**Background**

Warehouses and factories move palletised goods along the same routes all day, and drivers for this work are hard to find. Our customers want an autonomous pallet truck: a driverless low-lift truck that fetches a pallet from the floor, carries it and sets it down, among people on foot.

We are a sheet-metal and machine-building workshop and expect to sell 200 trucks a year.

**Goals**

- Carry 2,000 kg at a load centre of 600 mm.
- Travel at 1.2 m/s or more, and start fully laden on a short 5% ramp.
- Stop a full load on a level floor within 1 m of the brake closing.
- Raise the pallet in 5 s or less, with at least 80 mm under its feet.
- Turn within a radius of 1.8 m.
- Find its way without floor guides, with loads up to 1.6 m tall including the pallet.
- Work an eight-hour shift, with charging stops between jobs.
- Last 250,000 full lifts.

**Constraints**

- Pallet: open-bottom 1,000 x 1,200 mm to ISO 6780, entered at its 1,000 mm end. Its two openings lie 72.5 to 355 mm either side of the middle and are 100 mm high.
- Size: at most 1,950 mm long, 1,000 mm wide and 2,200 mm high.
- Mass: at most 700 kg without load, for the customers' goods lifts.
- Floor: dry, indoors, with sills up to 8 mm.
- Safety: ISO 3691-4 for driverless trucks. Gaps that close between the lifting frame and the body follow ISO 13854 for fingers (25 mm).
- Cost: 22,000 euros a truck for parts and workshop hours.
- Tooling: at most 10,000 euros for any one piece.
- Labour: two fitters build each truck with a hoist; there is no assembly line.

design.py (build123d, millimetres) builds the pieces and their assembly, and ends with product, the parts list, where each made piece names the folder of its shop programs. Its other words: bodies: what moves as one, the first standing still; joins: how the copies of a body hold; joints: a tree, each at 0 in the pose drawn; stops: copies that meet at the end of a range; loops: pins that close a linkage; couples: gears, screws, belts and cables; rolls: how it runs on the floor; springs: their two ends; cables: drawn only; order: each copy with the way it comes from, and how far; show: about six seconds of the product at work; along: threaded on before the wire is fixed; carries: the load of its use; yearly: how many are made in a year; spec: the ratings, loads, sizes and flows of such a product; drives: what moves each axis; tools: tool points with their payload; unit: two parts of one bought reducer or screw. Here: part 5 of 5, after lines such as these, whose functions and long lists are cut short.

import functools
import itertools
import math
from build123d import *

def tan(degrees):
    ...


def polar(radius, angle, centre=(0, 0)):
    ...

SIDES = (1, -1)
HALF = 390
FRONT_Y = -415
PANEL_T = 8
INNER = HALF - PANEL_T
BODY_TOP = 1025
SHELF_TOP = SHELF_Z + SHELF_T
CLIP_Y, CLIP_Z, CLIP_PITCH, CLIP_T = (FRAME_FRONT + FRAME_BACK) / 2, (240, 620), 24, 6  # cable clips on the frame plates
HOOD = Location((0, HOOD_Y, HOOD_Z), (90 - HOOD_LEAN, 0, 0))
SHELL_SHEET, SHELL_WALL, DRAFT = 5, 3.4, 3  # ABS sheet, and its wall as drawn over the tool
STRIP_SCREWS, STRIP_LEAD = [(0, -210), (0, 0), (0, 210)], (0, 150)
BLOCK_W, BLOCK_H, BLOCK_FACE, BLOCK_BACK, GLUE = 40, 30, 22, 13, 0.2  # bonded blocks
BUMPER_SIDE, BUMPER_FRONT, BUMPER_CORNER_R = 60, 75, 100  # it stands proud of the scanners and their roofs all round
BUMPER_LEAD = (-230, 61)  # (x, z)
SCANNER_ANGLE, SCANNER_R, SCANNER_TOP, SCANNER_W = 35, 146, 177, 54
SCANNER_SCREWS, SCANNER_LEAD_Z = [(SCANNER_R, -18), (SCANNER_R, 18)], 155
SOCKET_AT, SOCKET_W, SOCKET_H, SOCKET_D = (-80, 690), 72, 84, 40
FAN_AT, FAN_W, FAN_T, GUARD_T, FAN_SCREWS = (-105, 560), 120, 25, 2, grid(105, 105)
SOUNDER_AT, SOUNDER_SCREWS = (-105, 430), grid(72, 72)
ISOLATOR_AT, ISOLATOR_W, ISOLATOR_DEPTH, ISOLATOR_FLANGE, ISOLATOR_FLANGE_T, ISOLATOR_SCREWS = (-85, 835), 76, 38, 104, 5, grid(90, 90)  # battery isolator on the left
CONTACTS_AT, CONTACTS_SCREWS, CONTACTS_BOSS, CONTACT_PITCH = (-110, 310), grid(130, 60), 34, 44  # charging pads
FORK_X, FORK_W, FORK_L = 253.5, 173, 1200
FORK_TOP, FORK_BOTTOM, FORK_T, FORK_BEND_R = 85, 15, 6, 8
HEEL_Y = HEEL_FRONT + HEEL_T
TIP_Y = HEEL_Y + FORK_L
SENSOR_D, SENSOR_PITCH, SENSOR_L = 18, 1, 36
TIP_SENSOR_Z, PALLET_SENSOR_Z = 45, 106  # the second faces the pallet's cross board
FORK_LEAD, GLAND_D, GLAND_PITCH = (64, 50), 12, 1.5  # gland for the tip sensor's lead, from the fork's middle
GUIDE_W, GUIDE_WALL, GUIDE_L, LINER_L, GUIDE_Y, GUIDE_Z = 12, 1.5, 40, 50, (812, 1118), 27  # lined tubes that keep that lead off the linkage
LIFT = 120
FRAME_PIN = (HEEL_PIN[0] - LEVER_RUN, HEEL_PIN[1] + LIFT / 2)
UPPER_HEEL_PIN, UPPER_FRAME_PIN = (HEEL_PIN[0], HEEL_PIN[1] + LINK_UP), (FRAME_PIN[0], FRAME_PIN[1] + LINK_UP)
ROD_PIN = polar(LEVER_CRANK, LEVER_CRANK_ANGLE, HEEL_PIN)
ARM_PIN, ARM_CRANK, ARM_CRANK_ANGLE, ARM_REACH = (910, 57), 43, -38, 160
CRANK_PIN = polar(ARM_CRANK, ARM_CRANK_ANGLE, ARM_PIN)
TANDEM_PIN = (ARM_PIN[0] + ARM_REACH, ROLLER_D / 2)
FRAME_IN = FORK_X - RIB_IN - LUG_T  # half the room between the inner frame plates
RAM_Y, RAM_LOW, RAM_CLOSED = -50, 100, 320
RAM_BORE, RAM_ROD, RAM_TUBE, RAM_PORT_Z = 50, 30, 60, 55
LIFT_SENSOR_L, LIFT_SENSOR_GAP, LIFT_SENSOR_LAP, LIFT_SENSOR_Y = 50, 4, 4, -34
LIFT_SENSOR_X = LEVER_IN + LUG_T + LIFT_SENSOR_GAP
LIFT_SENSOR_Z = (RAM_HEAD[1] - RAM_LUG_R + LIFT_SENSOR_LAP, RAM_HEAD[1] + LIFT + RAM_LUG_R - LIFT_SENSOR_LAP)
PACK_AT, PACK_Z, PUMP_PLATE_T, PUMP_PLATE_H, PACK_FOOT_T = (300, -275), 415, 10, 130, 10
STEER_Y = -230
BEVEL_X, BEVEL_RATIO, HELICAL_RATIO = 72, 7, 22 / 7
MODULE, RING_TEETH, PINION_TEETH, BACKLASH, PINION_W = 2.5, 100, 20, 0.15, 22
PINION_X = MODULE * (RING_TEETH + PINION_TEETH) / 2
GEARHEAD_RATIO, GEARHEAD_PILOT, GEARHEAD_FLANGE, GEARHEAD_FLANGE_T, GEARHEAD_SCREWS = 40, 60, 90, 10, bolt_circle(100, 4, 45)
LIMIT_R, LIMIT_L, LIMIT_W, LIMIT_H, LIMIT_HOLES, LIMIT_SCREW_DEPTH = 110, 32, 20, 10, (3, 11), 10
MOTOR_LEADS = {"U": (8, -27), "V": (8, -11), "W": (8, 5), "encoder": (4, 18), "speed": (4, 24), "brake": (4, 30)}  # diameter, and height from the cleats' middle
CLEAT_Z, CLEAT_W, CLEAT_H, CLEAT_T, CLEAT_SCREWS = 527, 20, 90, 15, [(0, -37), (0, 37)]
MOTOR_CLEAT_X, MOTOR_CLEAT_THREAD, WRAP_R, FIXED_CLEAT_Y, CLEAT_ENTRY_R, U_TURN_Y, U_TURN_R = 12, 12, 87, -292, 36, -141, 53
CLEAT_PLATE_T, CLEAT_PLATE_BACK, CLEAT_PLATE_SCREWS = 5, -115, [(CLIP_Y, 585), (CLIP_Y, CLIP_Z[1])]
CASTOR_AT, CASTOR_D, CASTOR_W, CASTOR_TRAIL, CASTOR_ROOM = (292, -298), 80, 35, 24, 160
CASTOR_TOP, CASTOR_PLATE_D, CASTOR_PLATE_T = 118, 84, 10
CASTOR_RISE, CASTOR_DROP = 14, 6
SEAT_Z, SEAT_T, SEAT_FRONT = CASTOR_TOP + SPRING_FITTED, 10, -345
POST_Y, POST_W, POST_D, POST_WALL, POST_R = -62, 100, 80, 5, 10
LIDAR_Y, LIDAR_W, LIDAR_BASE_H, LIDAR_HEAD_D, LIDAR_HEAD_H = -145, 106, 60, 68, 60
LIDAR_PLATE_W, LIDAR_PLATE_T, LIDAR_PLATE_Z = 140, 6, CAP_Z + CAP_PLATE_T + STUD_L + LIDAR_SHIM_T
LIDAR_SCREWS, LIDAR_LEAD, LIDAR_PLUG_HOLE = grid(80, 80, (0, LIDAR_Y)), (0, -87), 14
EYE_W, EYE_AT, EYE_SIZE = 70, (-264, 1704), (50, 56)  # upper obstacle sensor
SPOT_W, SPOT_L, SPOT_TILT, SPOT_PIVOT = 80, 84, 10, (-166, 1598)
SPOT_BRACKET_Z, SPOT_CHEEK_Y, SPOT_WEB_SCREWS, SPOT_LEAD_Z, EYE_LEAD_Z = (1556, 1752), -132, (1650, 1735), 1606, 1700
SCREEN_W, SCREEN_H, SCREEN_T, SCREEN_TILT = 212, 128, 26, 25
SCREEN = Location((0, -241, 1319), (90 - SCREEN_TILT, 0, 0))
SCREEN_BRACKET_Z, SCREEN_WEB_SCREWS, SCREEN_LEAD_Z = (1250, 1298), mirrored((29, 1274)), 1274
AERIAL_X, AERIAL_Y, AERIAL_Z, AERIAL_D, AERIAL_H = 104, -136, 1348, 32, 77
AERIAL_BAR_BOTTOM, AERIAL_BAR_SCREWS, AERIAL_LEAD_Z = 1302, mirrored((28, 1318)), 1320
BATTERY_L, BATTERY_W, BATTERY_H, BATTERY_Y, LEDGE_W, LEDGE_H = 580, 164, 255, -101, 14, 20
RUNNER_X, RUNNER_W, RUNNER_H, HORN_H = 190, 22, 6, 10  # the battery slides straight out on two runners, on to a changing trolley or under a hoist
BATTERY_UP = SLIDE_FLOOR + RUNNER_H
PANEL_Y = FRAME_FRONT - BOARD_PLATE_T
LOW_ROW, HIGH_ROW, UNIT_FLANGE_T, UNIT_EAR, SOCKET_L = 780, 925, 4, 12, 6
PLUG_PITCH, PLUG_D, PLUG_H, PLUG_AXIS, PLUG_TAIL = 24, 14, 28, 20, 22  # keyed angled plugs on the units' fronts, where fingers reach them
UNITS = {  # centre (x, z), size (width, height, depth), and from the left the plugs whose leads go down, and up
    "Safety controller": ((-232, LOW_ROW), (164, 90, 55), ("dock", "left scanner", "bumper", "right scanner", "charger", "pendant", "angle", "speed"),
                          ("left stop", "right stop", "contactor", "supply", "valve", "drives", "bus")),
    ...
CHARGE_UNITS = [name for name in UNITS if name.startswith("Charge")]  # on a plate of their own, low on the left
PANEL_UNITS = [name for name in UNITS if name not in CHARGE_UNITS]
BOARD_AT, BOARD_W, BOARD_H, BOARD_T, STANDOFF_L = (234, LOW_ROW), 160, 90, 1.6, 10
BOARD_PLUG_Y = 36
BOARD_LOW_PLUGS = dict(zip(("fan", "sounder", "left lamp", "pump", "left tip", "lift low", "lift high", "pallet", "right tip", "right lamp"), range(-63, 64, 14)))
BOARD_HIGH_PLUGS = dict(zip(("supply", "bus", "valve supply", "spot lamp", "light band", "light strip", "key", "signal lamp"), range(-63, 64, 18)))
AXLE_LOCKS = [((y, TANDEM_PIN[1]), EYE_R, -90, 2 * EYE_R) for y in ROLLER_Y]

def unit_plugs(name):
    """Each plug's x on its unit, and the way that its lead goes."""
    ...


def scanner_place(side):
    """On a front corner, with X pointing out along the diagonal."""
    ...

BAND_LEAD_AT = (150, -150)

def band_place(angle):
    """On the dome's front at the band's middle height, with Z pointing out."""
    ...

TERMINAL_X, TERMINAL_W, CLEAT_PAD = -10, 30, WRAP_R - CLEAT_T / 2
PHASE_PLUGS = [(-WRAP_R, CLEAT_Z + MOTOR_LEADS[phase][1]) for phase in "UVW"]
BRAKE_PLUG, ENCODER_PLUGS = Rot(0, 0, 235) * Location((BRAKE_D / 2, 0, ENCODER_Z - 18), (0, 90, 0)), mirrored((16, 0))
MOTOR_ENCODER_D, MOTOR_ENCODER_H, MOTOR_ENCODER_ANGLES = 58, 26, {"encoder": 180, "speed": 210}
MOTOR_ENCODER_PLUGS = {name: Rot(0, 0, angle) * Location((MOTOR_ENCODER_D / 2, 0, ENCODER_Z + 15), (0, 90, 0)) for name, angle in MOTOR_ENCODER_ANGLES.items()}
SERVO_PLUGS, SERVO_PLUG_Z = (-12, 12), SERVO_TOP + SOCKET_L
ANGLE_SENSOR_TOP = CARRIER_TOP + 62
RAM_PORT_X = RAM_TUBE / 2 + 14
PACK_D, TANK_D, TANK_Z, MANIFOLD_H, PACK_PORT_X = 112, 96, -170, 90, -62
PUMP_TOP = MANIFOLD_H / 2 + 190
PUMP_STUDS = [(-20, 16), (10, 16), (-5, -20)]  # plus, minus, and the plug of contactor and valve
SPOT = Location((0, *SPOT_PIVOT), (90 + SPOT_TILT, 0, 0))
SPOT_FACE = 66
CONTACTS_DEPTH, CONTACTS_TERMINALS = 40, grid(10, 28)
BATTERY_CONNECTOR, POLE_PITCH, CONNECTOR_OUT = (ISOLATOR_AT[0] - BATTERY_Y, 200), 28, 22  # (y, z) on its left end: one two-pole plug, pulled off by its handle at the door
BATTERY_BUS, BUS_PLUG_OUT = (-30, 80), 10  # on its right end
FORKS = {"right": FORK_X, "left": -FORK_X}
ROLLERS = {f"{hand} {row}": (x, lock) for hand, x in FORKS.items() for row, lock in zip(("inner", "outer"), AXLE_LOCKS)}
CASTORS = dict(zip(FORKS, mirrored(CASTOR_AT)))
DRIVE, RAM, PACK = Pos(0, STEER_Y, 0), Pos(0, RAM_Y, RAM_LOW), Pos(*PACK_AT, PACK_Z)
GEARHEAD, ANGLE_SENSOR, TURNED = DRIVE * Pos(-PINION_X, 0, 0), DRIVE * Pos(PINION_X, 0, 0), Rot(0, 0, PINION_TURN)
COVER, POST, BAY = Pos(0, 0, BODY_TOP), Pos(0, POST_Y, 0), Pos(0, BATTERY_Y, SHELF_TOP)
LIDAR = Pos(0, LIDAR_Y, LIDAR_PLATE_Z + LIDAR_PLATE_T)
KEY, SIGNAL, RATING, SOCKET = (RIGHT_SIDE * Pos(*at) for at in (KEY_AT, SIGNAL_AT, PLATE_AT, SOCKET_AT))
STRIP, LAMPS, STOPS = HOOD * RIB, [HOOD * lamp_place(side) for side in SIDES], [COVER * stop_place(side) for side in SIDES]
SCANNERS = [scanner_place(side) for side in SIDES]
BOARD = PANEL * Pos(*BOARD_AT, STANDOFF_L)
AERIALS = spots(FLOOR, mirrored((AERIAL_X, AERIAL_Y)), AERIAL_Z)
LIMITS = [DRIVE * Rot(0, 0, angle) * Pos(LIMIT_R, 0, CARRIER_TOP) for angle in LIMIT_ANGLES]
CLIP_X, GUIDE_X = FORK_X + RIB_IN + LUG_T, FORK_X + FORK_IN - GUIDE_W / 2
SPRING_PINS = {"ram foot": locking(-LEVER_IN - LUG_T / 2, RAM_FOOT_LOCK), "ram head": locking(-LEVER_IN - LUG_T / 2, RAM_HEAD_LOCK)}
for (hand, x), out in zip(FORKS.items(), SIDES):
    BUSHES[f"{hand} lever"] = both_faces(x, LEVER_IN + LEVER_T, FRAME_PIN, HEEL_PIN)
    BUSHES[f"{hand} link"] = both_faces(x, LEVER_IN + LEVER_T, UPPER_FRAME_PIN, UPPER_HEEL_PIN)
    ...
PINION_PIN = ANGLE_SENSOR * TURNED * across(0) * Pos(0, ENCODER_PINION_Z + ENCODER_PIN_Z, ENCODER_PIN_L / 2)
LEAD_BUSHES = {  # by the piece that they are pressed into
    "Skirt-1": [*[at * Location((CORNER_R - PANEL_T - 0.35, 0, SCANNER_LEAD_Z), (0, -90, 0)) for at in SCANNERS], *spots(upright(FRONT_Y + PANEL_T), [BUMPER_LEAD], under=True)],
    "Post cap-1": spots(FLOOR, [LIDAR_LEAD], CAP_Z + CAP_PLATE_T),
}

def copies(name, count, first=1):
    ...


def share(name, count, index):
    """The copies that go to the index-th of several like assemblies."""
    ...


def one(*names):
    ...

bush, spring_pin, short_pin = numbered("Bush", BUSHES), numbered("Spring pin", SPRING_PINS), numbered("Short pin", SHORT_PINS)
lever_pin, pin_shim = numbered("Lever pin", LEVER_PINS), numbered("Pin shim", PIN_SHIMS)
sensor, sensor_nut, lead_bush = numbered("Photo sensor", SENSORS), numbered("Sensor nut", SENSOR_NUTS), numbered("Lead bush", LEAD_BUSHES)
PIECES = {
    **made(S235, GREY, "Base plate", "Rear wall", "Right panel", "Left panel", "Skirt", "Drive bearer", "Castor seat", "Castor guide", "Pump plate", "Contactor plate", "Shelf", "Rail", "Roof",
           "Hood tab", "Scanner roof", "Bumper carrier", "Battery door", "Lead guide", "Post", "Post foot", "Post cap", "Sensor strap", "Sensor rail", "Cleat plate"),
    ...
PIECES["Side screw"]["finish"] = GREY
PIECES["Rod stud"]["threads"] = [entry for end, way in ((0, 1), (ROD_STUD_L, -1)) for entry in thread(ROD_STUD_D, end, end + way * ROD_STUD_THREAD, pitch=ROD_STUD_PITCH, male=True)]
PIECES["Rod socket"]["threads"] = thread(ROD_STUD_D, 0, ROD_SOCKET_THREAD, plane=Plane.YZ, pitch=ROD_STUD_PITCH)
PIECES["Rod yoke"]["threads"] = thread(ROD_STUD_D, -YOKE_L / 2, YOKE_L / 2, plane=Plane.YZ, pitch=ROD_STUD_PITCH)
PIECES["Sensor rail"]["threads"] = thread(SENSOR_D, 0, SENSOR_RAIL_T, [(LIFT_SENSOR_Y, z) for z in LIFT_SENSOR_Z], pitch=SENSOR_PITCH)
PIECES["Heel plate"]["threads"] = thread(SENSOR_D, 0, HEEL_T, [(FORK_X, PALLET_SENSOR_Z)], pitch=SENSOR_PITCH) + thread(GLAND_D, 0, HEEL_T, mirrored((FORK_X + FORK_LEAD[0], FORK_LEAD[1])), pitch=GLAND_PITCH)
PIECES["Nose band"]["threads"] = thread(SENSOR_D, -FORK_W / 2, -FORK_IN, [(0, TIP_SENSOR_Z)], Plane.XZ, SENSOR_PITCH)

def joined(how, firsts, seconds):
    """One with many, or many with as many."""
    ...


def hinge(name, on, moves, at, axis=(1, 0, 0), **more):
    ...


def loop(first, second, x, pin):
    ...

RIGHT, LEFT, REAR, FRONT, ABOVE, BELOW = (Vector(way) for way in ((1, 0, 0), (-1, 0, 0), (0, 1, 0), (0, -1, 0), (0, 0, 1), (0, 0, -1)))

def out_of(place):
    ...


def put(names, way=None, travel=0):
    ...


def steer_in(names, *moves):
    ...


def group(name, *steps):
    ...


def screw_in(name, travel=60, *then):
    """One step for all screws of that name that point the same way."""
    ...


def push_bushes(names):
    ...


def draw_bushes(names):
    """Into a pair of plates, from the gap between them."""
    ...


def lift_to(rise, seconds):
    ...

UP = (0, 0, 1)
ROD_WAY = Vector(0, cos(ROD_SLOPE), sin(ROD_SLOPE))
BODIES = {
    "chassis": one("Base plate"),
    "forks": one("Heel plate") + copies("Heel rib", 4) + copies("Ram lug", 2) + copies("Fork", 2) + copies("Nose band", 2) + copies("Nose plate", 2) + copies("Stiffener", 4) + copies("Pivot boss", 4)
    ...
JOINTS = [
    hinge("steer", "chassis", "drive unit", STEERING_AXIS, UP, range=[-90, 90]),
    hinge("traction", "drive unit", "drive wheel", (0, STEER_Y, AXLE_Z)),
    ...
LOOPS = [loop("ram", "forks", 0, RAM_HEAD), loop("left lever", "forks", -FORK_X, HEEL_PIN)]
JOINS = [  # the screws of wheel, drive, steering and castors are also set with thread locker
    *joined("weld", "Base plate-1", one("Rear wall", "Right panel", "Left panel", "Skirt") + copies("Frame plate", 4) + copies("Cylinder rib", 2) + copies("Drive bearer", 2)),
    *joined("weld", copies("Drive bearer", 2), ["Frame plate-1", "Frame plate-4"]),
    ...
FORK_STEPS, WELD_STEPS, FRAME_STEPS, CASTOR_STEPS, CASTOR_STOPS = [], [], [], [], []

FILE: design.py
for k, (hand, x) in enumerate(FORKS.items()):
    fork, band, nose, lug, fork_pin, tie, arm_pin = (f"{name}-{k + 1}" for name in ("Fork", "Nose band", "Nose plate", "Pivot lug", "Fork pin", "Arm tie", "Arm pin"))
    rod, rod_socket, stud, yoke, sleeve, nut, lock_nut, rod_pin, crank_pin = (f"{name}-{k + 1}" for name in (
        "Pull rod", "Rod socket", "Rod stud", "Rod yoke", "Crank sleeve", "Rod nut", "Rod lock nut", "Rod pin", "Crank pin"))
    seat, stem_guide, stem, swivel, wheels, spring, washer = (f"{name}-{k + 1}" for name in ("Castor seat", "Castor guide", "Castor plate", "Castor fork", "Castor wheels", "Castor spring", "Stem washer"))
    stiffeners, bosses, guides, ribs, frames, levers, links, cheeks, arms, tandems, axles, tandem_bushes, stem_bushes = (share(name, 2, k) for name in (
        "Stiffener", "Pivot boss", "Lead guide", "Heel rib", "Frame plate", "Lever plate", "Link plate", "Rod cheek", "Arm plate", "Tandem plate", "Roller axle", "Tandem bush", "Stem bush"))
    lever_spacer, link_spacer = copies("Lever spacer", 4)[k::2]
    shims, inner_rings, outer_rings = (share(name, 4, k) for name in ("Roller shim", "Roller bearing inner ring", "Roller bearing outer ring"))
    lever, link, pull, crank, arm, tandem, heel, frame, tip = (f"{hand} {name}" for name in ("lever", "link", "rod", "crank", "arm", "tandem", "heel", "frame", "tip"))
    outside = RIGHT * SIDES[k]
    BODIES["forks"] += lever_pin[heel] + pin_shim[heel] + spring_pin[heel] + spring_pin[f"{hand} fork"] + sensor[tip] + sensor_nut[tip]
    BODIES.update({
        lever: [*levers, lever_spacer, *bush[lever], *bush[pull]],
        link: [*links, link_spacer, *bush[link]],
        pull: [rod, rod_socket, stud, yoke, *cheeks, sleeve, nut, lock_nut, rod_pin, crank_pin, *spring_pin[pull]],
        arm: [*arms, tie, *bush[arm], *bush[crank], arm_pin, *spring_pin[arm]],
        tandem: [*tandems, *axles, *shims, *inner_rings, *tandem_bushes, *spring_pin[tandem]],
        f"{hand} stem": [stem, washer, f"Stem screw-{k + 1}"],
        f"{hand} castor": [swivel],
        f"{hand} castor wheels": [wheels],
    })
    castor_x, castor_y = CASTORS[hand]
    JOINTS += [
        hinge(lever, "chassis", lever, (x, *FRAME_PIN)),
        hinge(link, "chassis", link, (x, *UPPER_FRAME_PIN)),
        hinge(pull, lever, pull, (x, *ROD_PIN)),
        hinge(arm, "forks", arm, (x, *ARM_PIN)),
        hinge(tandem, arm, tandem, (x, *TANDEM_PIN), range=[-5, 60], holds_by="load", after={"lift": LIFT}),  # it rocks freely, and the floor keeps it level
        {"name": f"{hand} suspension", "type": "slide", "on": "chassis", "moves": f"{hand} stem", "at": [castor_x, castor_y, SEAT_Z], "axis": list(UP), "range": [-CASTOR_DROP, CASTOR_RISE]},
        hinge(f"{hand} castor", f"{hand} stem", f"{hand} castor", (castor_x, castor_y, CASTOR_TOP - CASTOR_PLATE_T), UP),
        hinge(f"{hand} castor wheels", f"{hand} castor", f"{hand} castor wheels", (castor_x, castor_y + CASTOR_TRAIL, CASTOR_D / 2)),
    ]
    CASTOR_STOPS += [{"joint": f"{hand} suspension", "at": CASTOR_RISE, "between": [stem, stem_bushes[0]]}, {"joint": f"{hand} suspension", "at": -CASTOR_DROP, "between": [washer, stem_bushes[1]]}]
    LOOPS += [loop(link, "forks", x, UPPER_HEEL_PIN), loop(pull, arm, x, CRANK_PIN)]
    JOINS += [
        *joined("weld", fork, [band, nose, lug, *stiffeners, *bosses, *guides]), [band, nose, "weld"],
        *joined("weld", seat, [stem_guide, *frames, f"Drive bearer-{k + 1}"]), *joined("press", stem_guide, stem_bushes),
        *joined("weld", lever_spacer, levers), *joined("weld", link_spacer, links), [rod, rod_socket, "weld"], *joined("weld", yoke, cheeks), *joined("weld", sleeve, cheeks), *joined("weld", tie, arms),
        *joined("press", levers[::-1], bush[lever]), *joined("press", levers, bush[pull]), *joined("press", links[::-1], bush[link]),
        *joined("press", arms[::-1], bush[arm]), *joined("press", arms, bush[crank]), *joined("press", tandems[::-1], tandem_bushes),
        *joined("press", frames[k], spring_pin[frame]), *joined("press", ribs[1 - k], spring_pin[heel]), *joined("press", [rod, sleeve], spring_pin[pull]), *joined("press", arms[0], spring_pin[arm]),
        *joined("press", lug, spring_pin[f"{hand} fork"]), *joined("press", [plate for plate in tandems for _ in axles], spring_pin[tandem]),
    ]
    roller_steps = []
    for j, (row, lock) in enumerate(zip(("inner", "outer"), AXLE_LOCKS)):
        roller, core, tyre = f"{hand} {row} roller", f"Roller core-{2 * k + j + 1}", f"Roller tyre-{2 * k + j + 1}"
        inner, outer = inner_rings[2 * j:2 * j + 2], outer_rings[2 * j:2 * j + 2]
        BODIES[roller] = [core, tyre, *outer]
        JOINTS.append(hinge(roller, tandem, roller, (x, *lock[0])))
        JOINS += joined("press", core, outer) + joined("press", axles[j], inner)
        roller_steps += [group(roller, put([core, tyre]), put([inner[0], outer[0]], RIGHT, 30), put(axles[j], LEFT, 120), put([inner[1], outer[1]], LEFT, 40),
                               put(shims[2 * j], RIGHT, 20), put(shims[2 * j + 1], LEFT, 20))]
    FORK_STEPS += [
        *roller_steps,
        group(tandem, put(tandems[0]), put([f"@{hand} inner roller"], RIGHT, 120), put([f"@{hand} outer roller"], RIGHT, 120), put(tandems[1], RIGHT, 30), put(spring_pin[tandem], BELOW, 60), *push_bushes(tandem_bushes)),
        group(crank, put(yoke), put(cheeks[0], LEFT, 30), put(sleeve, RIGHT, 80), put(cheeks[1], RIGHT, 30)),
        group(f"{hand} stud", put(stud), put(nut, -ROD_WAY, 80), put(lock_nut, ROD_WAY, 80)),
        group(pull, put(rod), put(rod_socket, ROD_WAY, 80), put(f"@{hand} stud", ROD_WAY, 60), put(f"@{crank}", ROD_WAY, 60)),
        group(lever, put(levers[0]), put(lever_spacer, RIGHT, 40), put(levers[1], RIGHT, 30), *push_bushes(bush[lever]), *draw_bushes(bush[pull])),
        group(link, put(links[0]), put(link_spacer, RIGHT, 40), put(links[1], RIGHT, 30), *push_bushes(bush[link])),
        group(f"{hand} linkage", put(arms[0]), put(tie, RIGHT, 120), put(arms[1], RIGHT, 30), *push_bushes(bush[arm]), *draw_bushes(bush[crank]), put(f"@{tandem}", BELOW, 100), put(f"@{pull}", BELOW, 100),
              put([arm_pin, crank_pin], LEFT, 150), put([*spring_pin[arm], spring_pin[pull][1]], BELOW, 60), put(f"@{lever}", FRONT, 100), put(rod_pin, LEFT, 80), put(spring_pin[pull][0], out_of(SPRING_PINS[pull][0]), 80)),
    ]
    WELD_STEPS += [put(fork, REAR, 60), put([*stiffeners, *guides, lug], BELOW, 90), steer_in(bosses[0], RIGHT * 2, BELOW * 90), steer_in(bosses[1], LEFT * 2, BELOW * 90), put(band, REAR, 30), put(nose, ABOVE, 30)]
    FRAME_STEPS += [
        put(sensor[tip], REAR, 60), steer_in(sensor_nut[tip], FRONT * 36, BELOW * 80),
        put(f"@{hand} linkage", BELOW, 150), put(fork_pin, outside, 220), put(spring_pin[f"{hand} fork"], BELOW, 80),
        put(f"@{link}", FRONT, 80), put(pin_shim[heel][:2], BELOW, 60), put(pin_shim[heel][2:], ABOVE, 200), put(lever_pin[heel], outside, 180), put(spring_pin[heel][0], BELOW, 60), put(spring_pin[heel][1], ABOVE, 200),
    ]
    CASTOR_STEPS += [put(stem_bushes[0], BELOW, 170), put(stem_bushes[1], ABOVE, 850), put(spring, BELOW, 200), put([stem, swivel, wheels], BELOW, 230), put(washer, ABOVE, 850)]

HOOD_OUT = out_of(HOOD)
ORDER = [
    # The core frame's pivots are drilled and reamed in line while its sides are open; the skirt and the side panels are welded on after that
    group("core frame", put("Base plate-1"), put("Rear wall-1", REAR, 30), put(copies("Frame plate", 4) + copies("Cylinder rib", 2), ABOVE, 1000), put(copies("Drive bearer", 2), ABOVE, 1000), put(one("Shelf", "Sensor rail"), FRONT, 450)),
    put("@core frame"), put("Skirt-1", FRONT, 220), put(copies("Castor seat", 2), ABOVE, 950), put(copies("Castor guide", 2), ABOVE, 950), put("Right panel-1", RIGHT, 30), put("Left panel-1", LEFT, 30),
    put(one("Pump plate", "Contactor plate"), FRONT, 250), put(copies("Rail", 2), FRONT, 260), put("Roof-1", ABOVE, 30), put(copies("Hood tab", 2), FRONT, 220),
    *[put(name, Plane(at).x_dir, 100) for name, at in zip(copies("Scanner roof", 2), SCANNERS)],
    steer_in(copies("Lift sensor", 2), RIGHT * 20, FRONT * 450), steer_in(sensor_nut["lift"], RIGHT * 40, FRONT * 450),
    *[steer_in(share("Cable clip", 2, k), RIGHT * side * 10, FRONT * 45, LEFT * side * 10, FRONT * 400) for k, side in enumerate(SIDES)], *screw_in("Clip screw", 20, REAR * 60),
    steer_in("Sounder-1", ABOVE * 130, FRONT * 400), *screw_in("Sounder screw", 44, ABOVE * 130, FRONT * 420), put("Fan-1", FRONT, 400), put("Fan guard-1", FRONT, 400), *screw_in("Fan screw", 38, FRONT * 420),
    *[steer_in(name, out_of(at) * 20, ABOVE * 1000) for name, at in zip(lead_bush["Skirt-1"][:2], LEAD_BUSHES["Skirt-1"])], steer_in(lead_bush["Skirt-1"][2], REAR * 20, BELOW * 50),
    put("Roof lead bush-1", ABOVE, 20), steer_in("Loom bush-1", BELOW * 20, FRONT * 420),
    *FORK_STEPS,
    group("fork frame", put("Heel plate-1"), put(copies("Heel rib", 4) + copies("Ram lug", 2), FRONT, 30), *WELD_STEPS,
          steer_in(copies("Guide liner", 4), FRONT * LINER_L, BELOW * 40), put(sensor["pallet"], REAR, 60), put(sensor_nut["pallet"], FRONT, 120), put(copies("Cable gland", 2), FRONT, 120), *FRAME_STEPS),
    put("@fork frame", REAR, 260),
    *[step for hand in FORKS for step in (steer_in(pin_shim[f"{hand} frame"][:2], FRONT * 70, BELOW * 150), put(pin_shim[f"{hand} frame"][2:], FRONT, 300))],
    *[steer_in(lever_pin[f"{hand} frame"], LEFT * side * 135, ABOVE * 150, FRONT * 300) for hand, side in zip(FORKS, SIDES)],
    *[step for hand, side in zip(FORKS, SIDES) for step in (steer_in(spring_pin[f"{hand} frame"][0], FRONT * 70, RIGHT * side * 10, BELOW * 150), put(spring_pin[f"{hand} frame"][1], FRONT, 300))],
    steer_in(one("Cylinder barrel", "Cylinder wiper", "Cylinder rod"), FRONT * 200, ABOVE * 150, FRONT * 250),
    steer_in(short_pin["ram foot"] + short_pin["ram head"], LEFT * 70, FRONT * 150, ABOVE * 130, FRONT * 300),
    steer_in(spring_pin["ram foot"], FRONT * 150, ABOVE * 130, FRONT * 300), steer_in(spring_pin["ram head"], ABOVE * 52, FRONT * 400),
    *CASTOR_STEPS, *screw_in("Stem screw", 850),
    group("steering gear", put(one("Steering gearhead", "Gearhead output", "Steering motor housing", "Steering stator", "Steering rotor")), put("Steering pinion-1", BELOW, 40), put("Pinion washer-1", BELOW, 20), *screw_in("Pinion screw")),
    group("steering encoder", put(one("Steering encoder", "Steering encoder shaft")), put("Encoder pinion-1", BELOW, 40), put("Pinion pin-1", out_of(PINION_PIN), 60)),
    group("slewing ring", put(one("Slewing inner ring", "Slewing gear ring")), put(copies("Ring dowel", 2), ABOVE, 30)),
    group("carrier", put("Drive carrier-1"), put(copies("Limit switch", 2) + copies("Stop sleeve", 2), ABOVE, 60), *screw_in("Limit switch screw"), *screw_in("Stop screw", 70)),
    group("drive", put(one("Gear housing", "Wheel shaft", "Bevel shaft", "Input shaft", "Wheel bearing", "Wheel shaft seal") + copies("Gearbox bearing", 2) + copies("Bevel shaft bearing", 2)),
          put(one("Drive wheel rim", "Drive wheel tyre"), LEFT, 170), *screw_in("Wheel screw", 130), put("@slewing ring", ABOVE, 80), *screw_in("Gear ring screw", 80),
          put("@carrier", ABOVE, 60), *screw_in("Inner ring screw", 90), put("Motor adapter-1", ABOVE, 50), *screw_in("Adapter screw"),
          put("@steering gear", ABOVE, 110), *screw_in("Gearhead screw", 260), put("@steering encoder", ABOVE, 110), *screw_in("Angle sensor screw", 260)),
    steer_in("@drive", ABOVE * 215, FRONT * 450), *screw_in("Carrier screw", 280, FRONT * 300),
    put("Cleat plate-1", FRONT, 350), *screw_in("Cleat plate screw", 60, FRONT * 300), put("Cable cleat-1", FRONT, 200), *screw_in("Fixed cleat screw", 60, FRONT * 200),
    steer_in(one("Traction motor housing", "Traction stator", "Traction rotor", "Brake", "Brake disc", "Motor encoder") + copies("Motor bearing", 2), ABOVE * 55, FRONT * 320),
    *screw_in("Motor screw", 300, FRONT * 300), put("Cable cleat-2", FRONT, 150), *screw_in("Motor cleat screw", 150),
    put(one(*CHARGE_UNITS), FRONT, 250), *screw_in("Charge unit screw", 250),
    steer_in(one("Pump manifold", "Pump motor", "Oil tank"), ABOVE * 20, FRONT * 250), *screw_in("Power pack screw", 260),
    group("bumper", put("Bumper carrier-1"), put("Bumper-1", FRONT, 450)), put("@bumper", FRONT, 460), *screw_in("Bumper screw", 70),
    *[put([f"Scanner-{k}", f"Scanner window-{k}"], Plane(at).x_dir, 120) for k, at in enumerate(SCANNERS, 1)], *screw_in("Scanner screw", 900),
    put(one("Rating plate", "Service socket", "Key switch"), RIGHT, 90), put(one("Signal lamp", "Signal lamp dome"), RIGHT, 90), *screw_in("Rating plate screw", 70), *screw_in("Socket screw", 70),
    steer_in(["Contact block-3", "Signal lamp nut-1"], LEFT * 100, FRONT * 420),
    put(one("Charge plate", "Pilot contact") + copies("Charge contact", 2), LEFT, 90), *screw_in("Charge plate screw", 70),
    put(one("Isolator", "Isolator knob"), LEFT, 90), *screw_in("Isolator screw", 70),
    group("top cover", put("Top cover-1"), put(copies("Cover block", 4, 7), BELOW, 50), put(copies("Insert", 4, 7), BELOW, 30),
          put("Light band-1", out_of(band_place(0)), 100), steer_in("Band LED strip-1", out_of(band_place(0)) * -20, BELOW * 80),
          *[step for k, at in enumerate(STOPS, 1) for step in (put([f"Stop button-{k}", f"Stop button head-{k}"], out_of(at), 120), put(f"Contact block-{k}", -out_of(at), 60))]),
    put("@top cover", ABOVE, 60), *screw_in("Cover screw", 60, FRONT * 450),
    group("sensor bracket", put("Sensor strap-1"), put("Sensor cheek-1", LEFT, 20), put("Sensor cheek-2", RIGHT, 20)),
    group("screen bracket", put("Screen web-1"), put("Screen cheek-1", LEFT, 20), put("Screen cheek-2", RIGHT, 20)),
    group("lidar", put("Lidar plate-1"), put(one("Lidar", "Lidar window", "Lidar lid"), ABOVE, 20), *screw_in("Lidar screw")),
    group("post", put("Post-1"), put("Post foot-1", BELOW, 20), put("Post cap-1", ABOVE, 20), put(copies("Post dowel", 2), BELOW, 30), put(copies("Lidar stud", 4) + lead_bush["Post cap-1"], ABOVE, 20), *screw_in("Lower stud screw", 760),
          put(copies("Lidar shim", 4), ABOVE, 20), put("@lidar", ABOVE, 30), *screw_in("Upper stud screw", 170), put("@sensor bracket", FRONT, 160), *screw_in("Sensor bracket screw", 760),
          steer_in("Spot lamp bracket-1", FRONT * 5, BELOW * 110, FRONT * 220), put("Aerial bar-1", FRONT, 220), put("@screen bracket", FRONT, 220), *screw_in("Bracket screw", 220),
          put(copies("Post lead bush", 4), FRONT, 220),
          put("Obstacle sensor-1", FRONT, 80), *screw_in("Obstacle sensor screw", 110), put(one("Spot lamp", "Spot lamp lens"), FRONT, 170), *screw_in("Spot lamp screw", 110),
          put(one("Touchscreen", "Touchscreen glass"), out_of(SCREEN), 160), *screw_in("Screen screw", 110), put(copies("Aerial", 2), ABOVE, 650), put(copies("Aerial nut", 2), BELOW, 340)),
    put("@post", ABOVE, 130), *screw_in("Post screw", 60, FRONT * 420),
    group("electrics", put("Electrical plate-1"), put(one(*PANEL_UNITS), FRONT, 20), *screw_in("Unit screw", 80), put(copies("Board standoff", 4), FRONT, 80), put("IO board-1", FRONT, 70), *screw_in("Board screw", 70)),
    put("@electrics", FRONT, 280), *screw_in("Electrical plate screw", 280),
    steer_in(copies("Battery slide", 2), ABOVE * 5, REAR * 220), *screw_in("Slide screw", 40, REAR * 220),
    put(one("Battery", "Battery cells"), REAR, 260),
    *[step for k in (1, 2) for step in (group(f"clamp {k}", put(f"Battery clamp-{k}"), put(f"Clamp pad-{k}", BELOW, 40)), steer_in(f"@clamp {k}", ABOVE * (HORN_H + 4), REAR * 220))],
    *screw_in("Battery clamp screw", 80, REAR * 220), put("Battery door-1", REAR, 60), *screw_in("Door screw"),
    group("hood", put("Hood-1"), put(copies("Cover block", 6), -HOOD_OUT, 60), put(copies("Insert", 6), -HOOD_OUT, 40), *screw_in("Hood stud"), put(copies("Hood bracket", 4), -HOOD_OUT, 40), *screw_in("Hood screw"),
          put(one("Light strip", "Light strip lens"), out_of(STRIP), 40), *screw_in("Strip screw", 220),
          *[put([f"Corner lamp-{k}", f"Corner lamp lens-{k}"], out_of(at), 120) for k, at in enumerate(LAMPS, 1)], *screw_in("Lamp screw", 220)),
    put("@hood", HOOD_OUT, 300), *screw_in("Side screw"),  # these four are open at any lift, with or without a load
]


def cable(d, *way, finish="black rubber"):
    """Through corners on the chassis, or on the body named before them. A corner is rounded to 4.5 diameters, or to the radius that follows its z."""
    corners, radii, body = [], [], "chassis"
    for entry in way:
        if isinstance(entry, str):
            body = entry
        else:
            x, y, z, radius, *_ = (*entry, 4.5 * d)
            corners.append((body, Vector(x, y, z)))
            radii.append(radius)
    legs = [b - a for (_, a), (_, b) in itertools.pairwise(corners)]
    wanted = [0, *[radius * tan(a.get_angle(b) / 2) for radius, (a, b) in zip(radii[1:], itertools.pairwise(legs))], 0]
    room = [min(1, 0.98 * leg.length / max(a + b, 1e-6)) for leg, (a, b) in zip(legs, itertools.pairwise(wanted))]
    through = [(*corners[0], legs[0])]
    for k, (body, corner) in enumerate(corners[1:-1]):
        back = wanted[k + 1] * min(room[k], room[k + 1])
        through += [(body, corner - legs[k].normalized() * back, legs[k]), (body, corner + legs[k + 1].normalized() * back, legs[k + 1])]
    through.append((*corners[-1], legs[-1]))
    return {"d": d, "finish": finish, "through": [[body, [round(v, 2) for v in at], [round(v, 3) for v in heading.normalized()]] for body, at, heading in through]}


def leaving(place, length, at=(0, 0, 0)):
    """A point of a placed piece, and one that far along its Z."""
    return [(place * Pos(*at) * Pos(0, 0, along)).position for along in (0, length)]


def socket(unit, name, turn_z):
    """The tail of a unit's plug, and the place above or below it where its lead turns."""
    (x, z), (_, height, depth), *_ = UNITS[unit]
    aside, way = unit_plugs(unit)[name]
    return [(x + aside, PANEL_Y - depth - PLUG_AXIS, level) for level in (z + way * height / 2, turn_z)]


def plug(name, turn_z, out=32):
    """A plug of the board; its lead comes forward and runs up or down to turn_z."""
    at = (BOARD_LOW_PLUGS[name], -BOARD_PLUG_Y, BOARD_T) if name in BOARD_LOW_PLUGS else (BOARD_HIGH_PLUGS[name], BOARD_PLUG_Y, BOARD_T)
    start, turn = leaving(BOARD, out, at)
    return [start, turn, (turn.X, turn.Y, turn_z)]


def battery_plug(at, out, turn_x):
    """The tail of a plug on the battery's end, and the place where its lead turns."""
    y, z = BATTERY_Y + at[0], SHELF_TOP + BATTERY_UP + at[1]
    return [(math.copysign(BATTERY_L / 2 + out, turn_x), y, z), (turn_x, y, z)]


def battery_lead(pole):
    """From a pole of the battery's plug down into the isolator."""
    way = battery_plug((BATTERY_CONNECTOR[0] + pole * POLE_PITCH / 2, BATTERY_CONNECTOR[1]), CONNECTOR_OUT, -EDGE_X)
    return [*way, (-EDGE_X, way[-1][1], ISOLATOR_AT[1] + ISOLATOR_W / 2)]


def isolated(up, turn_y):
    """From the isolator's switched side forward to turn_y."""
    return [(-EDGE_X, y, ISOLATOR_AT[1] + up) for y in (ISOLATOR_AT[0] - ISOLATOR_W / 2, turn_y)]


def link(d, first, second, z, **finish):
    return cable(d, *socket(*first, z), *socket(*second, z)[::-1], **finish)


def under_shelf(name, y, x):
    """From a low plug of the board back under the shelf, and across to x."""
    way = plug(name, UNDER_SHELF)
    return [*way, (way[-1][0], y, UNDER_SHELF), (x, y, UNDER_SHELF)]


def down_post(slot, z):
    """From height z down the post and through the roof, at one of six places in the hole."""
    x, y = polar(13, 60 * slot - 90, (0, POST_Y))
    return [(x, y, z), (x, y, OVER_BATTERY)]


def over_top(way):
    """Across the battery to a lead that comes up in front of the electrical plate."""
    return [(way[-1][0], -150, OVER_BATTERY), *way[::-1]]


def hanging_loop(name, side, groove, x):
    """From a plug of the board down a frame plate through its clips, and in a slack loop to x on the fork frame."""
    wall, beside, y = side * (CLIP_X + 2), side * (CLIP_X + 30), CLIP_Y + groove * CLIP_PITCH / 2
    return [*under_shelf(name, -92 + 4 * groove, beside), (beside, -130, UNDER_SHELF), (beside, y, UNDER_SHELF - 12), (wall, y, CLIP_Z[1] + 20), (wall, y, CLIP_Z[0] - 30), (x, y, LOOP_BOTTOM),
            "forks", (x, -45, LOOP_BOTTOM), (x, -45, LOOP_RISE)]


def tip_lead(name, side):
    x, z = FORK_LEAD
    hole, wall, middle, back = side * (FORK_X + x), side * GUIDE_X, side * FORK_X, TIP_Y - 1 - SENSOR_L
    return [*hanging_loop(name, side, -1, hole), (hole, -12, LOOP_RISE), (hole, -12, z), (hole, 690, z), (wall, 770, GUIDE_Z), (wall, 1160, GUIDE_Z),
            (middle + side * 56, back - 18, TIP_SENSOR_Z), (middle, back - 18, TIP_SENSOR_Z), (middle, back, TIP_SENSOR_Z)]


def scanner_lead(side):
    return leaving(scanner_place(side) * Location((SCANNER_R - SCANNER_W / 2, 0, SCANNER_LEAD_Z), (0, -90, 0)), 48)[::-1]


def stop_lead(at):
    return leaving(at, -15, (*CONTACTS_TERMINALS[1], 3 - SHELL_WALL - CONTACTS_DEPTH))


def limit_lead(at):
    """Down on the left of the motor; the right switch's lead then crosses behind it, under the steering loop."""
    turn, end = ((at * Pos(LIMIT_L / 2 + out, 0, LIMIT_H / 2)).position for out in (18, 0))
    if end.X < 0:
        return [(turn.X, -150, UNDER_SHELF), (turn.X, -150, 620), (turn.X, turn.Y, 480), turn, end]
    return [(-60, -136, UNDER_SHELF - 6), (-60, -136, 640), (-60, -110, 385), (turn.X, -110, 385), turn, end]


def steering_loop(name, *start):
    """From the traction drive, or along start, down to the fixed cleat, through the U, and round the motor into its cleat."""
    step, x, z = 12 * list(MOTOR_LEADS).index(name), FRAME_IN - CLEAT_PLATE_T - CLEAT_T / 2, CLEAT_Z + MOTOR_LEADS[name][1]
    start = start or socket("Traction drive", name, 676 + step / 2)
    return [*start, (104 + step, -310, 640 + step), (x, FIXED_CLEAT_Y - 70 + step / 2, z, CLEAT_ENTRY_R), (x, U_TURN_Y, z, U_TURN_R), (WRAP_R, U_TURN_Y, z, U_TURN_R),
            "drive unit", (WRAP_R, STEER_Y - WRAP_R, z, U_TURN_R)]


def brake_tail():
    end, turn = leaving(DRIVE * BRAKE_PLUG, 20, (0, 0, SOCKET_L))
    return [(turn.X, STEER_Y - WRAP_R, CLEAT_Z + MOTOR_LEADS["brake"][1]), turn, end]


def encoder_tail(name):
    """From the motor's cleat on round the motor, up beside the brake and in to the encoder; all of it turns with the motor."""
    angle, z = MOTOR_ENCODER_ANGLES[name], CLEAT_Z + MOTOR_LEADS[name][1]
    end, riser = (DRIVE * MOTOR_ENCODER_PLUGS[name] * Pos(0, 0, SOCKET_L)).position, polar(WRAP_R, angle, (0, STEER_Y))
    return [(-WRAP_R * tan((270 - angle) / 2), STEER_Y - WRAP_R, z, U_TURN_R), (*riser, z), (*riser, end.Z), end]


def speed_lead():
    """From the safety controller across to the traction drive, where it is tied to the phase leads just under their plugs."""
    return [*socket("Safety controller", "speed", UNDER_PLUGS), (-20, -282, UNDER_PLUGS), (70, -283, UNDER_PLUGS)]


def charge_lead(name, z):
    """From the charge contactor round the frame plate to the back of the charge plate."""
    way = socket("Charge contactor", name, z)
    return [*way, (-346, -205, z), (-346, CONTACTS_AT[0], z), (14 - HALF, CONTACTS_AT[0], z)]


def socket_lead(name, y, z, end_y):
    """From the charge contactor across under the shelf to the service socket."""
    way = socket("Charge contactor", name, z - 140)
    return [*way, (y - 218, -230, z - 60), (y - 218, -190, z), (y - 218, y, z), (240, y, z), (300, end_y, SOCKET_AT[1] - 8), (HALF - 26, end_y, SOCKET_AT[1] - 8)]


def pump_stud(k, turn_z):
    return leaving(PACK, turn_z - PACK_Z - PUMP_TOP, (*PUMP_STUDS[k], PUMP_TOP))[::-1]


CHANNEL, UNDER_PLUGS, UNDER_SHELF, OVER_BATTERY, EDGE_X, LOOP_BOTTOM, LOOP_RISE = 855, 712, 696, 998, 364, 105, 170  # the lanes of the loom, whose ties are left out
RED, ORANGE, BLUE = "red rubber", "orange rubber", "blue rubber"
# Rails and circuits; each 8 mm lead is one core of 16 mm2
# Both poles of the battery go through its plug straight to the isolator: that cuts every rail, the pads and the socket, from outside and without a tool, and takes a padlock
# 48 V, 125 A: isolator - main fuse - main contactor - traction drive (80 A, 150 A peak; the motor takes 62 A, 125 A at its peak), whose fused outlets feed the steering drive (30 A) and the pump (50 A)
#   The contactor's resistor precharges both drives before it closes; its mirror contact goes back to the safety controller in the coil's lead, and shows a weld
# 48 V, 60 A charging: main fuse - charge fuse (80 A) - two-pole charge contactor - pads. Only the dock feeds its coil, through the pilot, so the pads are dead off the dock;
#   its mirror contact holds the drives off. The touch-proof service socket (80 A) hangs on the same fuse, ahead of the contactor;
#   a charging plug opens its pilot contact before the poles meet, and the safety controller then holds safe torque off and the brake on, as it does if that lead breaks
# 24 V, 10 A: control fuse (48 V, 10 A) - converter, which the key switch turns on - safety controller, computer (with lidar, camera, screen and radio), IO board (3 A),
#   and the logic of both drives (on to the steering drive in its supply lead), so that they and the encoders stay awake in a stop
# Traction drive: motor phases U, V, W; brake (24 V, 1.25 A); motor encoder
#   That encoder's leads, to the drive (encoder) and to the safety controller (speed), share the steering loop with the phases: screened twisted pairs, for flexing at 10 diameters' radius
# Steering drive: servo motor; its encoder; absolute steering encoder; two limit switches
# Safety controller in: two stop buttons, bumper, two scanners, dock, the socket's pilot, the hand control's enabling switch, and the two safety encoders, by which it picks its fields and watches the speed
# Safety controller out: contactor coil; safe torque off (steering drive, then traction drive), which also drops the brake; and the only 24 V of the lowering valve and the pump's contactor
# IO board: second pole of the key switch; fan, sounder and six lamps out, and the low sides of the pump's contactor and the lowering valve
#   A pallet is carried off only once the upper lift sensor reports; one that stalls the lift at the relief valve is set down again
# CAN: computer - traction drive - steering drive - safety controller - hand control; computer - IO board; computer - battery manager
CABLES = [
    cable(8, *battery_lead(-1), finish=RED),
    cable(8, *battery_lead(1)),
    cable(8, *isolated(26, -162), (-EDGE_X, -162, OVER_BATTERY + 6), (-302, -175, OVER_BATTERY + 6), *socket("Main fuse", "in", OVER_BATTERY + 6)[::-1], finish=RED),
    link(8, ("Main fuse", "out"), ("Main contactor", "in"), CHANNEL + 2, finish=RED),
    link(8, ("Main contactor", "out"), ("Traction drive", "plus"), CHANNEL, finish=RED),
    cable(8, *isolated(-6, -270), (-310, -294, CHANNEL + 4), (-60, -294, CHANNEL + 4), *socket("Traction drive", "minus", CHANNEL + 4)[::-1]),
    link(8, ("Traction drive", "link"), ("Steering drive", "supply"), CHANNEL + 14, finish=ORANGE),
    cable(7, *socket("Traction drive", "pump plus", 682), *pump_stud(0, 682), finish=RED),
    cable(7, *socket("Traction drive", "pump minus", 705), *pump_stud(1, 705)),
    cable(8, *socket("Main fuse", "charge", CHANNEL - 2), (-336, -256, 810), (-336, -256, 600), *socket("Charge fuse", "in", 520)[::-1], finish=RED),
    link(8, ("Charge fuse", "out"), ("Charge contactor", "plus"), 343, finish=RED),
    cable(8, *isolated(-27, -280), (-330, -280, 720), *socket("Charge contactor", "minus", 620)[::-1]),
    cable(8, *charge_lead("pad plus", CONTACTS_AT[1] + 10), finish=RED),
    cable(8, *charge_lead("pad minus", CONTACTS_AT[1])),
    cable(4, *charge_lead("pilot", CONTACTS_AT[1] - 10)),
    cable(4, *socket("Charge contactor", "dock", 520), *socket("Safety controller", "dock", 690)[::-1]),
    cable(8, *socket_lead("socket plus", -116, 676, SOCKET_AT[0] + 8), finish=RED),
    cable(8, *socket_lead("socket minus", -126, 666, SOCKET_AT[0] - 8)),
    cable(5, *socket("Safety controller", "pendant", 686), (-180, -200, 686), (-180, -106, 686), (250, -106, 686), (320, SOCKET_AT[0], SOCKET_AT[1] + 8), (HALF - 26, SOCKET_AT[0], SOCKET_AT[1] + 8), finish=BLUE),
    cable(4, *socket("Safety controller", "charger", 654), (-190, -200, 654), (-190, -106, 654), (200, -106, 654), (260, -56, 654), (305, -56, SOCKET_AT[1] + 4), (335, SOCKET_AT[0] + 11, SOCKET_AT[1] + 4),
          (HALF - 26, SOCKET_AT[0] + 11, SOCKET_AT[1] + 4), finish=RED),
    link(4, ("Main fuse", "control"), ("Converter", "plus"), OVER_BATTERY - 12, finish=RED),
    cable(4, *isolated(-16, -262), (-320, -286, CHANNEL - 10), (-170, -286, CHANNEL - 10), *socket("Converter", "minus", CHANNEL - 10)[::-1]),
    link(5, ("Converter", "safety"), ("Safety controller", "supply"), CHANNEL + 10),
    link(4, ("Converter", "drives"), ("Traction drive", "logic"), CHANNEL - 8),
    link(5, ("Converter", "computer"), ("Computer", "supply"), CHANNEL + 10),
    cable(5, *socket("Converter", "board", CHANNEL - 4), *plug("supply", CHANNEL - 4)[::-1]),
    cable(4, *socket("Safety controller", "valve", CHANNEL - 14), (-150, -246, CHANNEL - 14), *plug("valve supply", CHANNEL - 14)[::-1], finish=RED),
    link(5, ("Safety controller", "contactor"), ("Main contactor", "coil"), CHANNEL - 10),
    link(4, ("Safety controller", "drives"), ("Steering drive", "safety"), CHANNEL - 4),
    link(4, ("Steering drive", "safety out"), ("Traction drive", "safety"), CHANNEL - 12),
    link(4, ("Steering drive", "bus out"), ("Safety controller", "bus"), CHANNEL - 12, finish=BLUE),
    cable(4, *leaving(KEY, -14, (*CONTACTS_TERMINALS[2], 3 - PANEL_T - CONTACTS_DEPTH)), (331, -105, OVER_BATTERY), (260, -135, OVER_BATTERY - 2), (-76, -135, OVER_BATTERY - 2),
          *socket("Converter", "key", OVER_BATTERY)[::-1]),
    link(5, ("Computer", "drives"), ("Traction drive", "bus"), CHANNEL + 4, finish=BLUE),
    link(5, ("Traction drive", "bus out"), ("Steering drive", "bus"), CHANNEL + 22, finish=BLUE),
    cable(5, *socket("Computer", "board", CHANNEL + 4), *plug("bus", CHANNEL + 4)[::-1], finish=BLUE),
    cable(5, *battery_plug(BATTERY_BUS, BUS_PLUG_OUT, EDGE_X), (EDGE_X, -262, 808), (320, -262, CHANNEL + 10), *socket("Computer", "battery", CHANNEL + 10)[::-1], finish=BLUE),
    link(5, ("Computer", "radio"), ("Radio", "computer"), CHANNEL + 14, finish=BLUE),
    *[cable(8, *steering_loop(phase), (TERMINAL_X, STEER_Y + y, z), finish=ORANGE) for phase, (y, z) in zip("UVW", PHASE_PLUGS)],
    cable(4, *steering_loop("brake"), *brake_tail()),
    cable(4, *steering_loop("encoder"), *encoder_tail("encoder")),
    cable(4, *steering_loop("speed", *speed_lead()), *encoder_tail("speed"), finish=RED),
    *[cable(d, *socket("Steering drive", name, 680), *leaving(GEARHEAD, 35, (0, y, SERVO_PLUG_Z))[::-1], finish=finish) for name, d, y, finish in zip(("motor", "motor encoder"), (7, 5), SERVO_PLUGS, (ORANGE, BLUE))],
    *[cable(5, *socket(unit, name, z), (x - 80, -345, z), (PINION_X + x, -360, 465), *leaving(ANGLE_SENSOR, 30, (x, y, ANGLE_SENSOR_TOP + SOCKET_L))[::-1], finish=finish)
      for unit, name, z, (x, y), finish in zip(("Steering drive", "Safety controller"), ("encoder", "angle"), (700, 692), ENCODER_PLUGS, (BLUE, RED))],
    *[cable(3, *socket("Steering drive", f"{hand} limit", UNDER_SHELF - 6), *limit_lead(at)) for hand, at in zip(FORKS, LIMITS)],

    cable(6, *socket("Safety controller", "left scanner", 690), (-286, -335, 600), (-298, -360, 300), (-298, -360, SCANNER_LEAD_Z + 45), *scanner_lead(-1)),
    cable(6, *socket("Safety controller", "right scanner", 690), (-222, -335, 600), (-215, -385, 400), (-215, -393, SCANNER_LEAD_Z), (230, -393, SCANNER_LEAD_Z), (275, -345, SCANNER_LEAD_Z), *scanner_lead(1)),
    cable(4, *socket("Safety controller", "bumper", 690), (-240, -335, 600), (BUMPER_LEAD[0], -385, 300), (BUMPER_LEAD[0], -385, BUMPER_LEAD[1]), (BUMPER_LEAD[0], FRONT_Y - 0.5, BUMPER_LEAD[1])),
    cable(4, *stop_lead(STOPS[0]), (280, -125, OVER_BATTERY - 2), (-258, -125, OVER_BATTERY - 2), (-258, -278, OVER_BATTERY - 2), *socket("Safety controller", "right stop", 950)[::-1], finish=RED),
    cable(4, *stop_lead(STOPS[1]), (-311, -90, OVER_BATTERY - 2), (-311, -250, OVER_BATTERY - 2), *socket("Safety controller", "left stop", 950)[::-1], finish=RED),
    cable(5, *leaving(LIDAR, -150, (0, LIDAR_LEAD[1] - LIDAR_Y, -LIDAR_PLATE_T - 4)), *down_post(0, 1150), *over_top(socket("Computer", "lidar", OVER_BATTERY)), finish=BLUE),
    cable(5, (0, EYE_AT[0] + EYE_SIZE[0] / 2, EYE_LEAD_Z), (0, -60, EYE_LEAD_Z), *down_post(1, 1500), *over_top(socket("Computer", "camera", OVER_BATTERY)), finish=BLUE),
    cable(5, *leaving(SCREEN, -31, (0, -10, -SCREEN_T - 28)), (0, -65, SCREEN_LEAD_Z), *down_post(2, 1150), *over_top(socket("Computer", "screen", OVER_BATTERY)), finish=BLUE),
    cable(4, *leaving(SPOT, -28, (0, 0, SPOT_FACE - SPOT_L)), (0, -70, SPOT_LEAD_Z), *down_post(5, 1450), (186, -140, OVER_BATTERY + 5), (186, -244, OVER_BATTERY), (186, -244, 880), *plug("spot lamp", 850)[::-1]),
    *[cable(3, *leaving(at, AERIAL_LEAD_Z - AERIAL_Z + 11, (0, 0, -11)), (side * 4, AERIAL_Y, AERIAL_LEAD_Z), (side * 4, -50, AERIAL_LEAD_Z), *down_post(slot, 1200),
            *over_top(socket("Radio", f"{hand} aerial", OVER_BATTERY))) for hand, side, at, slot in zip(FORKS, SIDES, AERIALS, (3, 4))],
    cable(3, *leaving(COVER * band_place(-12), -16, (0, 0, -SHELL_WALL - GLUE - 2)), (*BAND_LEAD_AT, BODY_TOP + 12), (*BAND_LEAD_AT, OVER_BATTERY), (200, -205, OVER_BATTERY), (200, -244, OVER_BATTERY), (200, -244, 880),
          *plug("light band", 850)[::-1]),
    # The hood's three leads hang in slack loops, so that it can be stood aside and they be unplugged at the board
    cable(4, *plug("light strip", 640, 100), (150, -345, 600), (60, -345, 600), (60, -345, 745), *leaving(STRIP, -50, (*STRIP_LEAD, 0))[::-1]),
    *[cable(4, *plug(f"{hand} lamp", 715, 75), (side * 205, -345, 680), (side * 205, -350, 420), (side * 180, -385, 375), (side * 225, -385, 360), (side * 245, -372, 252), (side * 280, -340, 252), *leaving(at, -32)[::-1])
      for hand, side, at in zip(FORKS, SIDES, LAMPS)],
    cable(4, *leaving(KEY, -14, (*CONTACTS_TERMINALS[0], 3 - PANEL_T - CONTACTS_DEPTH)), (331, -110, 945), (EDGE_X, -160, 930), (EDGE_X, -244, 930), (325, -244, 866), *plug("key", 866)[::-1]),
    cable(4, *leaving(SIGNAL, -36, (0, 0, -20)), (334, -155, 892), (EDGE_X, -175, 905), (EDGE_X, -236, 905), (340, -244, 890), (335, -244, 845), *plug("signal lamp", 845)[::-1]),
    cable(4, *under_shelf("fan", -134, -362), (-362, -134, 660), (12 - INNER, -134, 645), (12 - INNER, -134, FAN_AT[1] + FAN_W / 2)),
    cable(4, *under_shelf("sounder", -100, -318), (-318, *SOUNDER_AT), (40 - INNER, *SOUNDER_AT)),
    cable(5, *plug("pump", 675), *pump_stud(2, 675)),
    *[cable(4, *under_shelf(name, y, x), (x, LIFT_SENSOR_Y, z), (LIFT_SENSOR_X + LIFT_SENSOR_L, LIFT_SENSOR_Y, z)) for name, y, x, z in zip(("lift low", "lift high"), (-80, -72), (125, 110), LIFT_SENSOR_Z)],
    cable(4, *hanging_loop("pallet", 1, 1, 311), (FORK_X, -45, LOOP_RISE), (FORK_X, -10, PALLET_SENSOR_Z), (FORK_X, HEEL_Y - SENSOR_L, PALLET_SENSOR_Z)),
    *[cable(4, *tip_lead(f"{hand} tip", side)) for hand, side in zip(FORKS, SIDES)],
    # Pressure hose, G1/4
    cable(13, "barrel", (RAM_PORT_X, RAM_Y, RAM_LOW + RAM_PORT_Z), (100, RAM_Y, RAM_LOW + RAM_PORT_Z), "chassis", (100, RAM_Y, 470), (186, -130, 470), (186, PACK_AT[1], PACK_Z + 20), (PACK_AT[0] + PACK_PORT_X, PACK_AT[1], PACK_Z + 20)),
]

product = {
    "name": "Autonomous pallet truck, 2000 kg",
    "yearly": 200,
    "pieces": PIECES,
    "bodies": BODIES,
    "joins": JOINS,
    "joints": JOINTS,
    "loops": LOOPS,
    "stops": [
        *CASTOR_STOPS,
        {"joint": "lift", "at": 0, "between": ["Cylinder rod-1", "Cylinder barrel-1"]},
        {"joint": "lift", "at": LIFT, "between": ["Cylinder rod-1", "Cylinder barrel-1"]},
    ],
    "couples": [
        {"follows": "bevel shaft", "drive": "traction", "ratio": BEVEL_RATIO, "between": ["Bevel shaft-1", "Wheel shaft-1"], "unit": True},
        {"follows": "traction rotor", "drive": "bevel shaft", "ratio": -HELICAL_RATIO, "between": ["Input shaft-1", "Bevel shaft-1"], "unit": True},
        {"follows": "steering pinion", "drive": "steer", "ratio": -RING_TEETH / PINION_TEETH, "between": ["Steering pinion-1", "Slewing gear ring-1"]},
        {"follows": "encoder pinion", "drive": "steer", "ratio": -RING_TEETH / PINION_TEETH, "between": ["Encoder pinion-1", "Slewing gear ring-1"]},
        {"follows": "steering rotor", "drive": "steering pinion", "ratio": GEARHEAD_RATIO, "between": ["Steering rotor-1", "Gearhead output-1"], "unit": True},
    ],
    "springs": [{"copy": f"Castor spring-{k}", "from": [f"{hand} stem", [*at, CASTOR_TOP]], "to": ["chassis", [*at, SEAT_Z]]} for k, (hand, at) in enumerate(CASTORS.items(), 1)],
    "rolls": {
        "along": [0, 1, 0],
        "wheels": [["traction", "Drive wheel tyre-1"], *[[f"{name} roller", f"Roller tyre-{k}"] for k, name in enumerate(ROLLERS, 1)],
                   *[[f"{hand} castor wheels", f"Castor wheels-{k}"] for k, hand in enumerate(CASTORS, 1)]],
        "driven_by": "traction",
    },
    "drives": [
        {"joint": "traction", "by": ["Traction stator-1", "Traction rotor-1"], "rated": 184, "peak": 368, "speed": 706, "brake": True},  # 9.2 Nm x 22, less losses
        {"joint": "steer", "by": ["Steering stator-1", "Steering rotor-1"], "rated": 215, "peak": 430, "speed": 90},  # 1.27 Nm x 200, less losses
        {"joint": "lift", "by": ["Cylinder barrel-1", "Cylinder rod-1"], "rated": 26100, "peak": 26100, "speed": 30},  # the relief valve's 140 bar on the bore, less 5% for the seals
    ],
    "tools": [{"on": "Fork-1", "at": [0, HEEL_Y + FORK_L / 2, FORK_TOP], "payload_kg": 2000}],
    "carries": [{"on": copies("Fork", 2), "newtons": 19620}],
    "cables": CABLES,
    "order": ORDER,
    "show": [
        {"move": {"traction": -300}, "seconds": 1.2},
        *[lift_to(LIFT * k / 4, 0.35) for k in (1, 2, 3, 4)],
        {"move": {"traction": 100}, "seconds": 1.4},
        {"move": {"steer": 90}, "seconds": 0.8},
        {"move": {"steer": 0}, "seconds": 0.6},
        *[lift_to(LIFT * k / 4, 0.25) for k in (3, 2, 1, 0)],
    ],
    "spec": {
        "grams": 600000,
        "size": [2 * (HALF + BUMPER_SIDE), TIP_Y - FRONT_Y + BUMPER_FRONT, LIDAR_PLATE_Z + LIDAR_PLATE_T + LIDAR_BASE_H + LIDAR_HEAD_H + 5],
        "volts": 48,
        "run_hours": 8,
        "flows": [{"of": "oil", "bar": 190, "in": [RAM_PORT_X - 2, RAM_Y, RAM_LOW + RAM_PORT_Z], "out": [0, RAM_Y + (RAM_BORE + RAM_ROD) / 4, RAM_LOW + RAM_PORT_Z], "bore": 5}],
    },
}
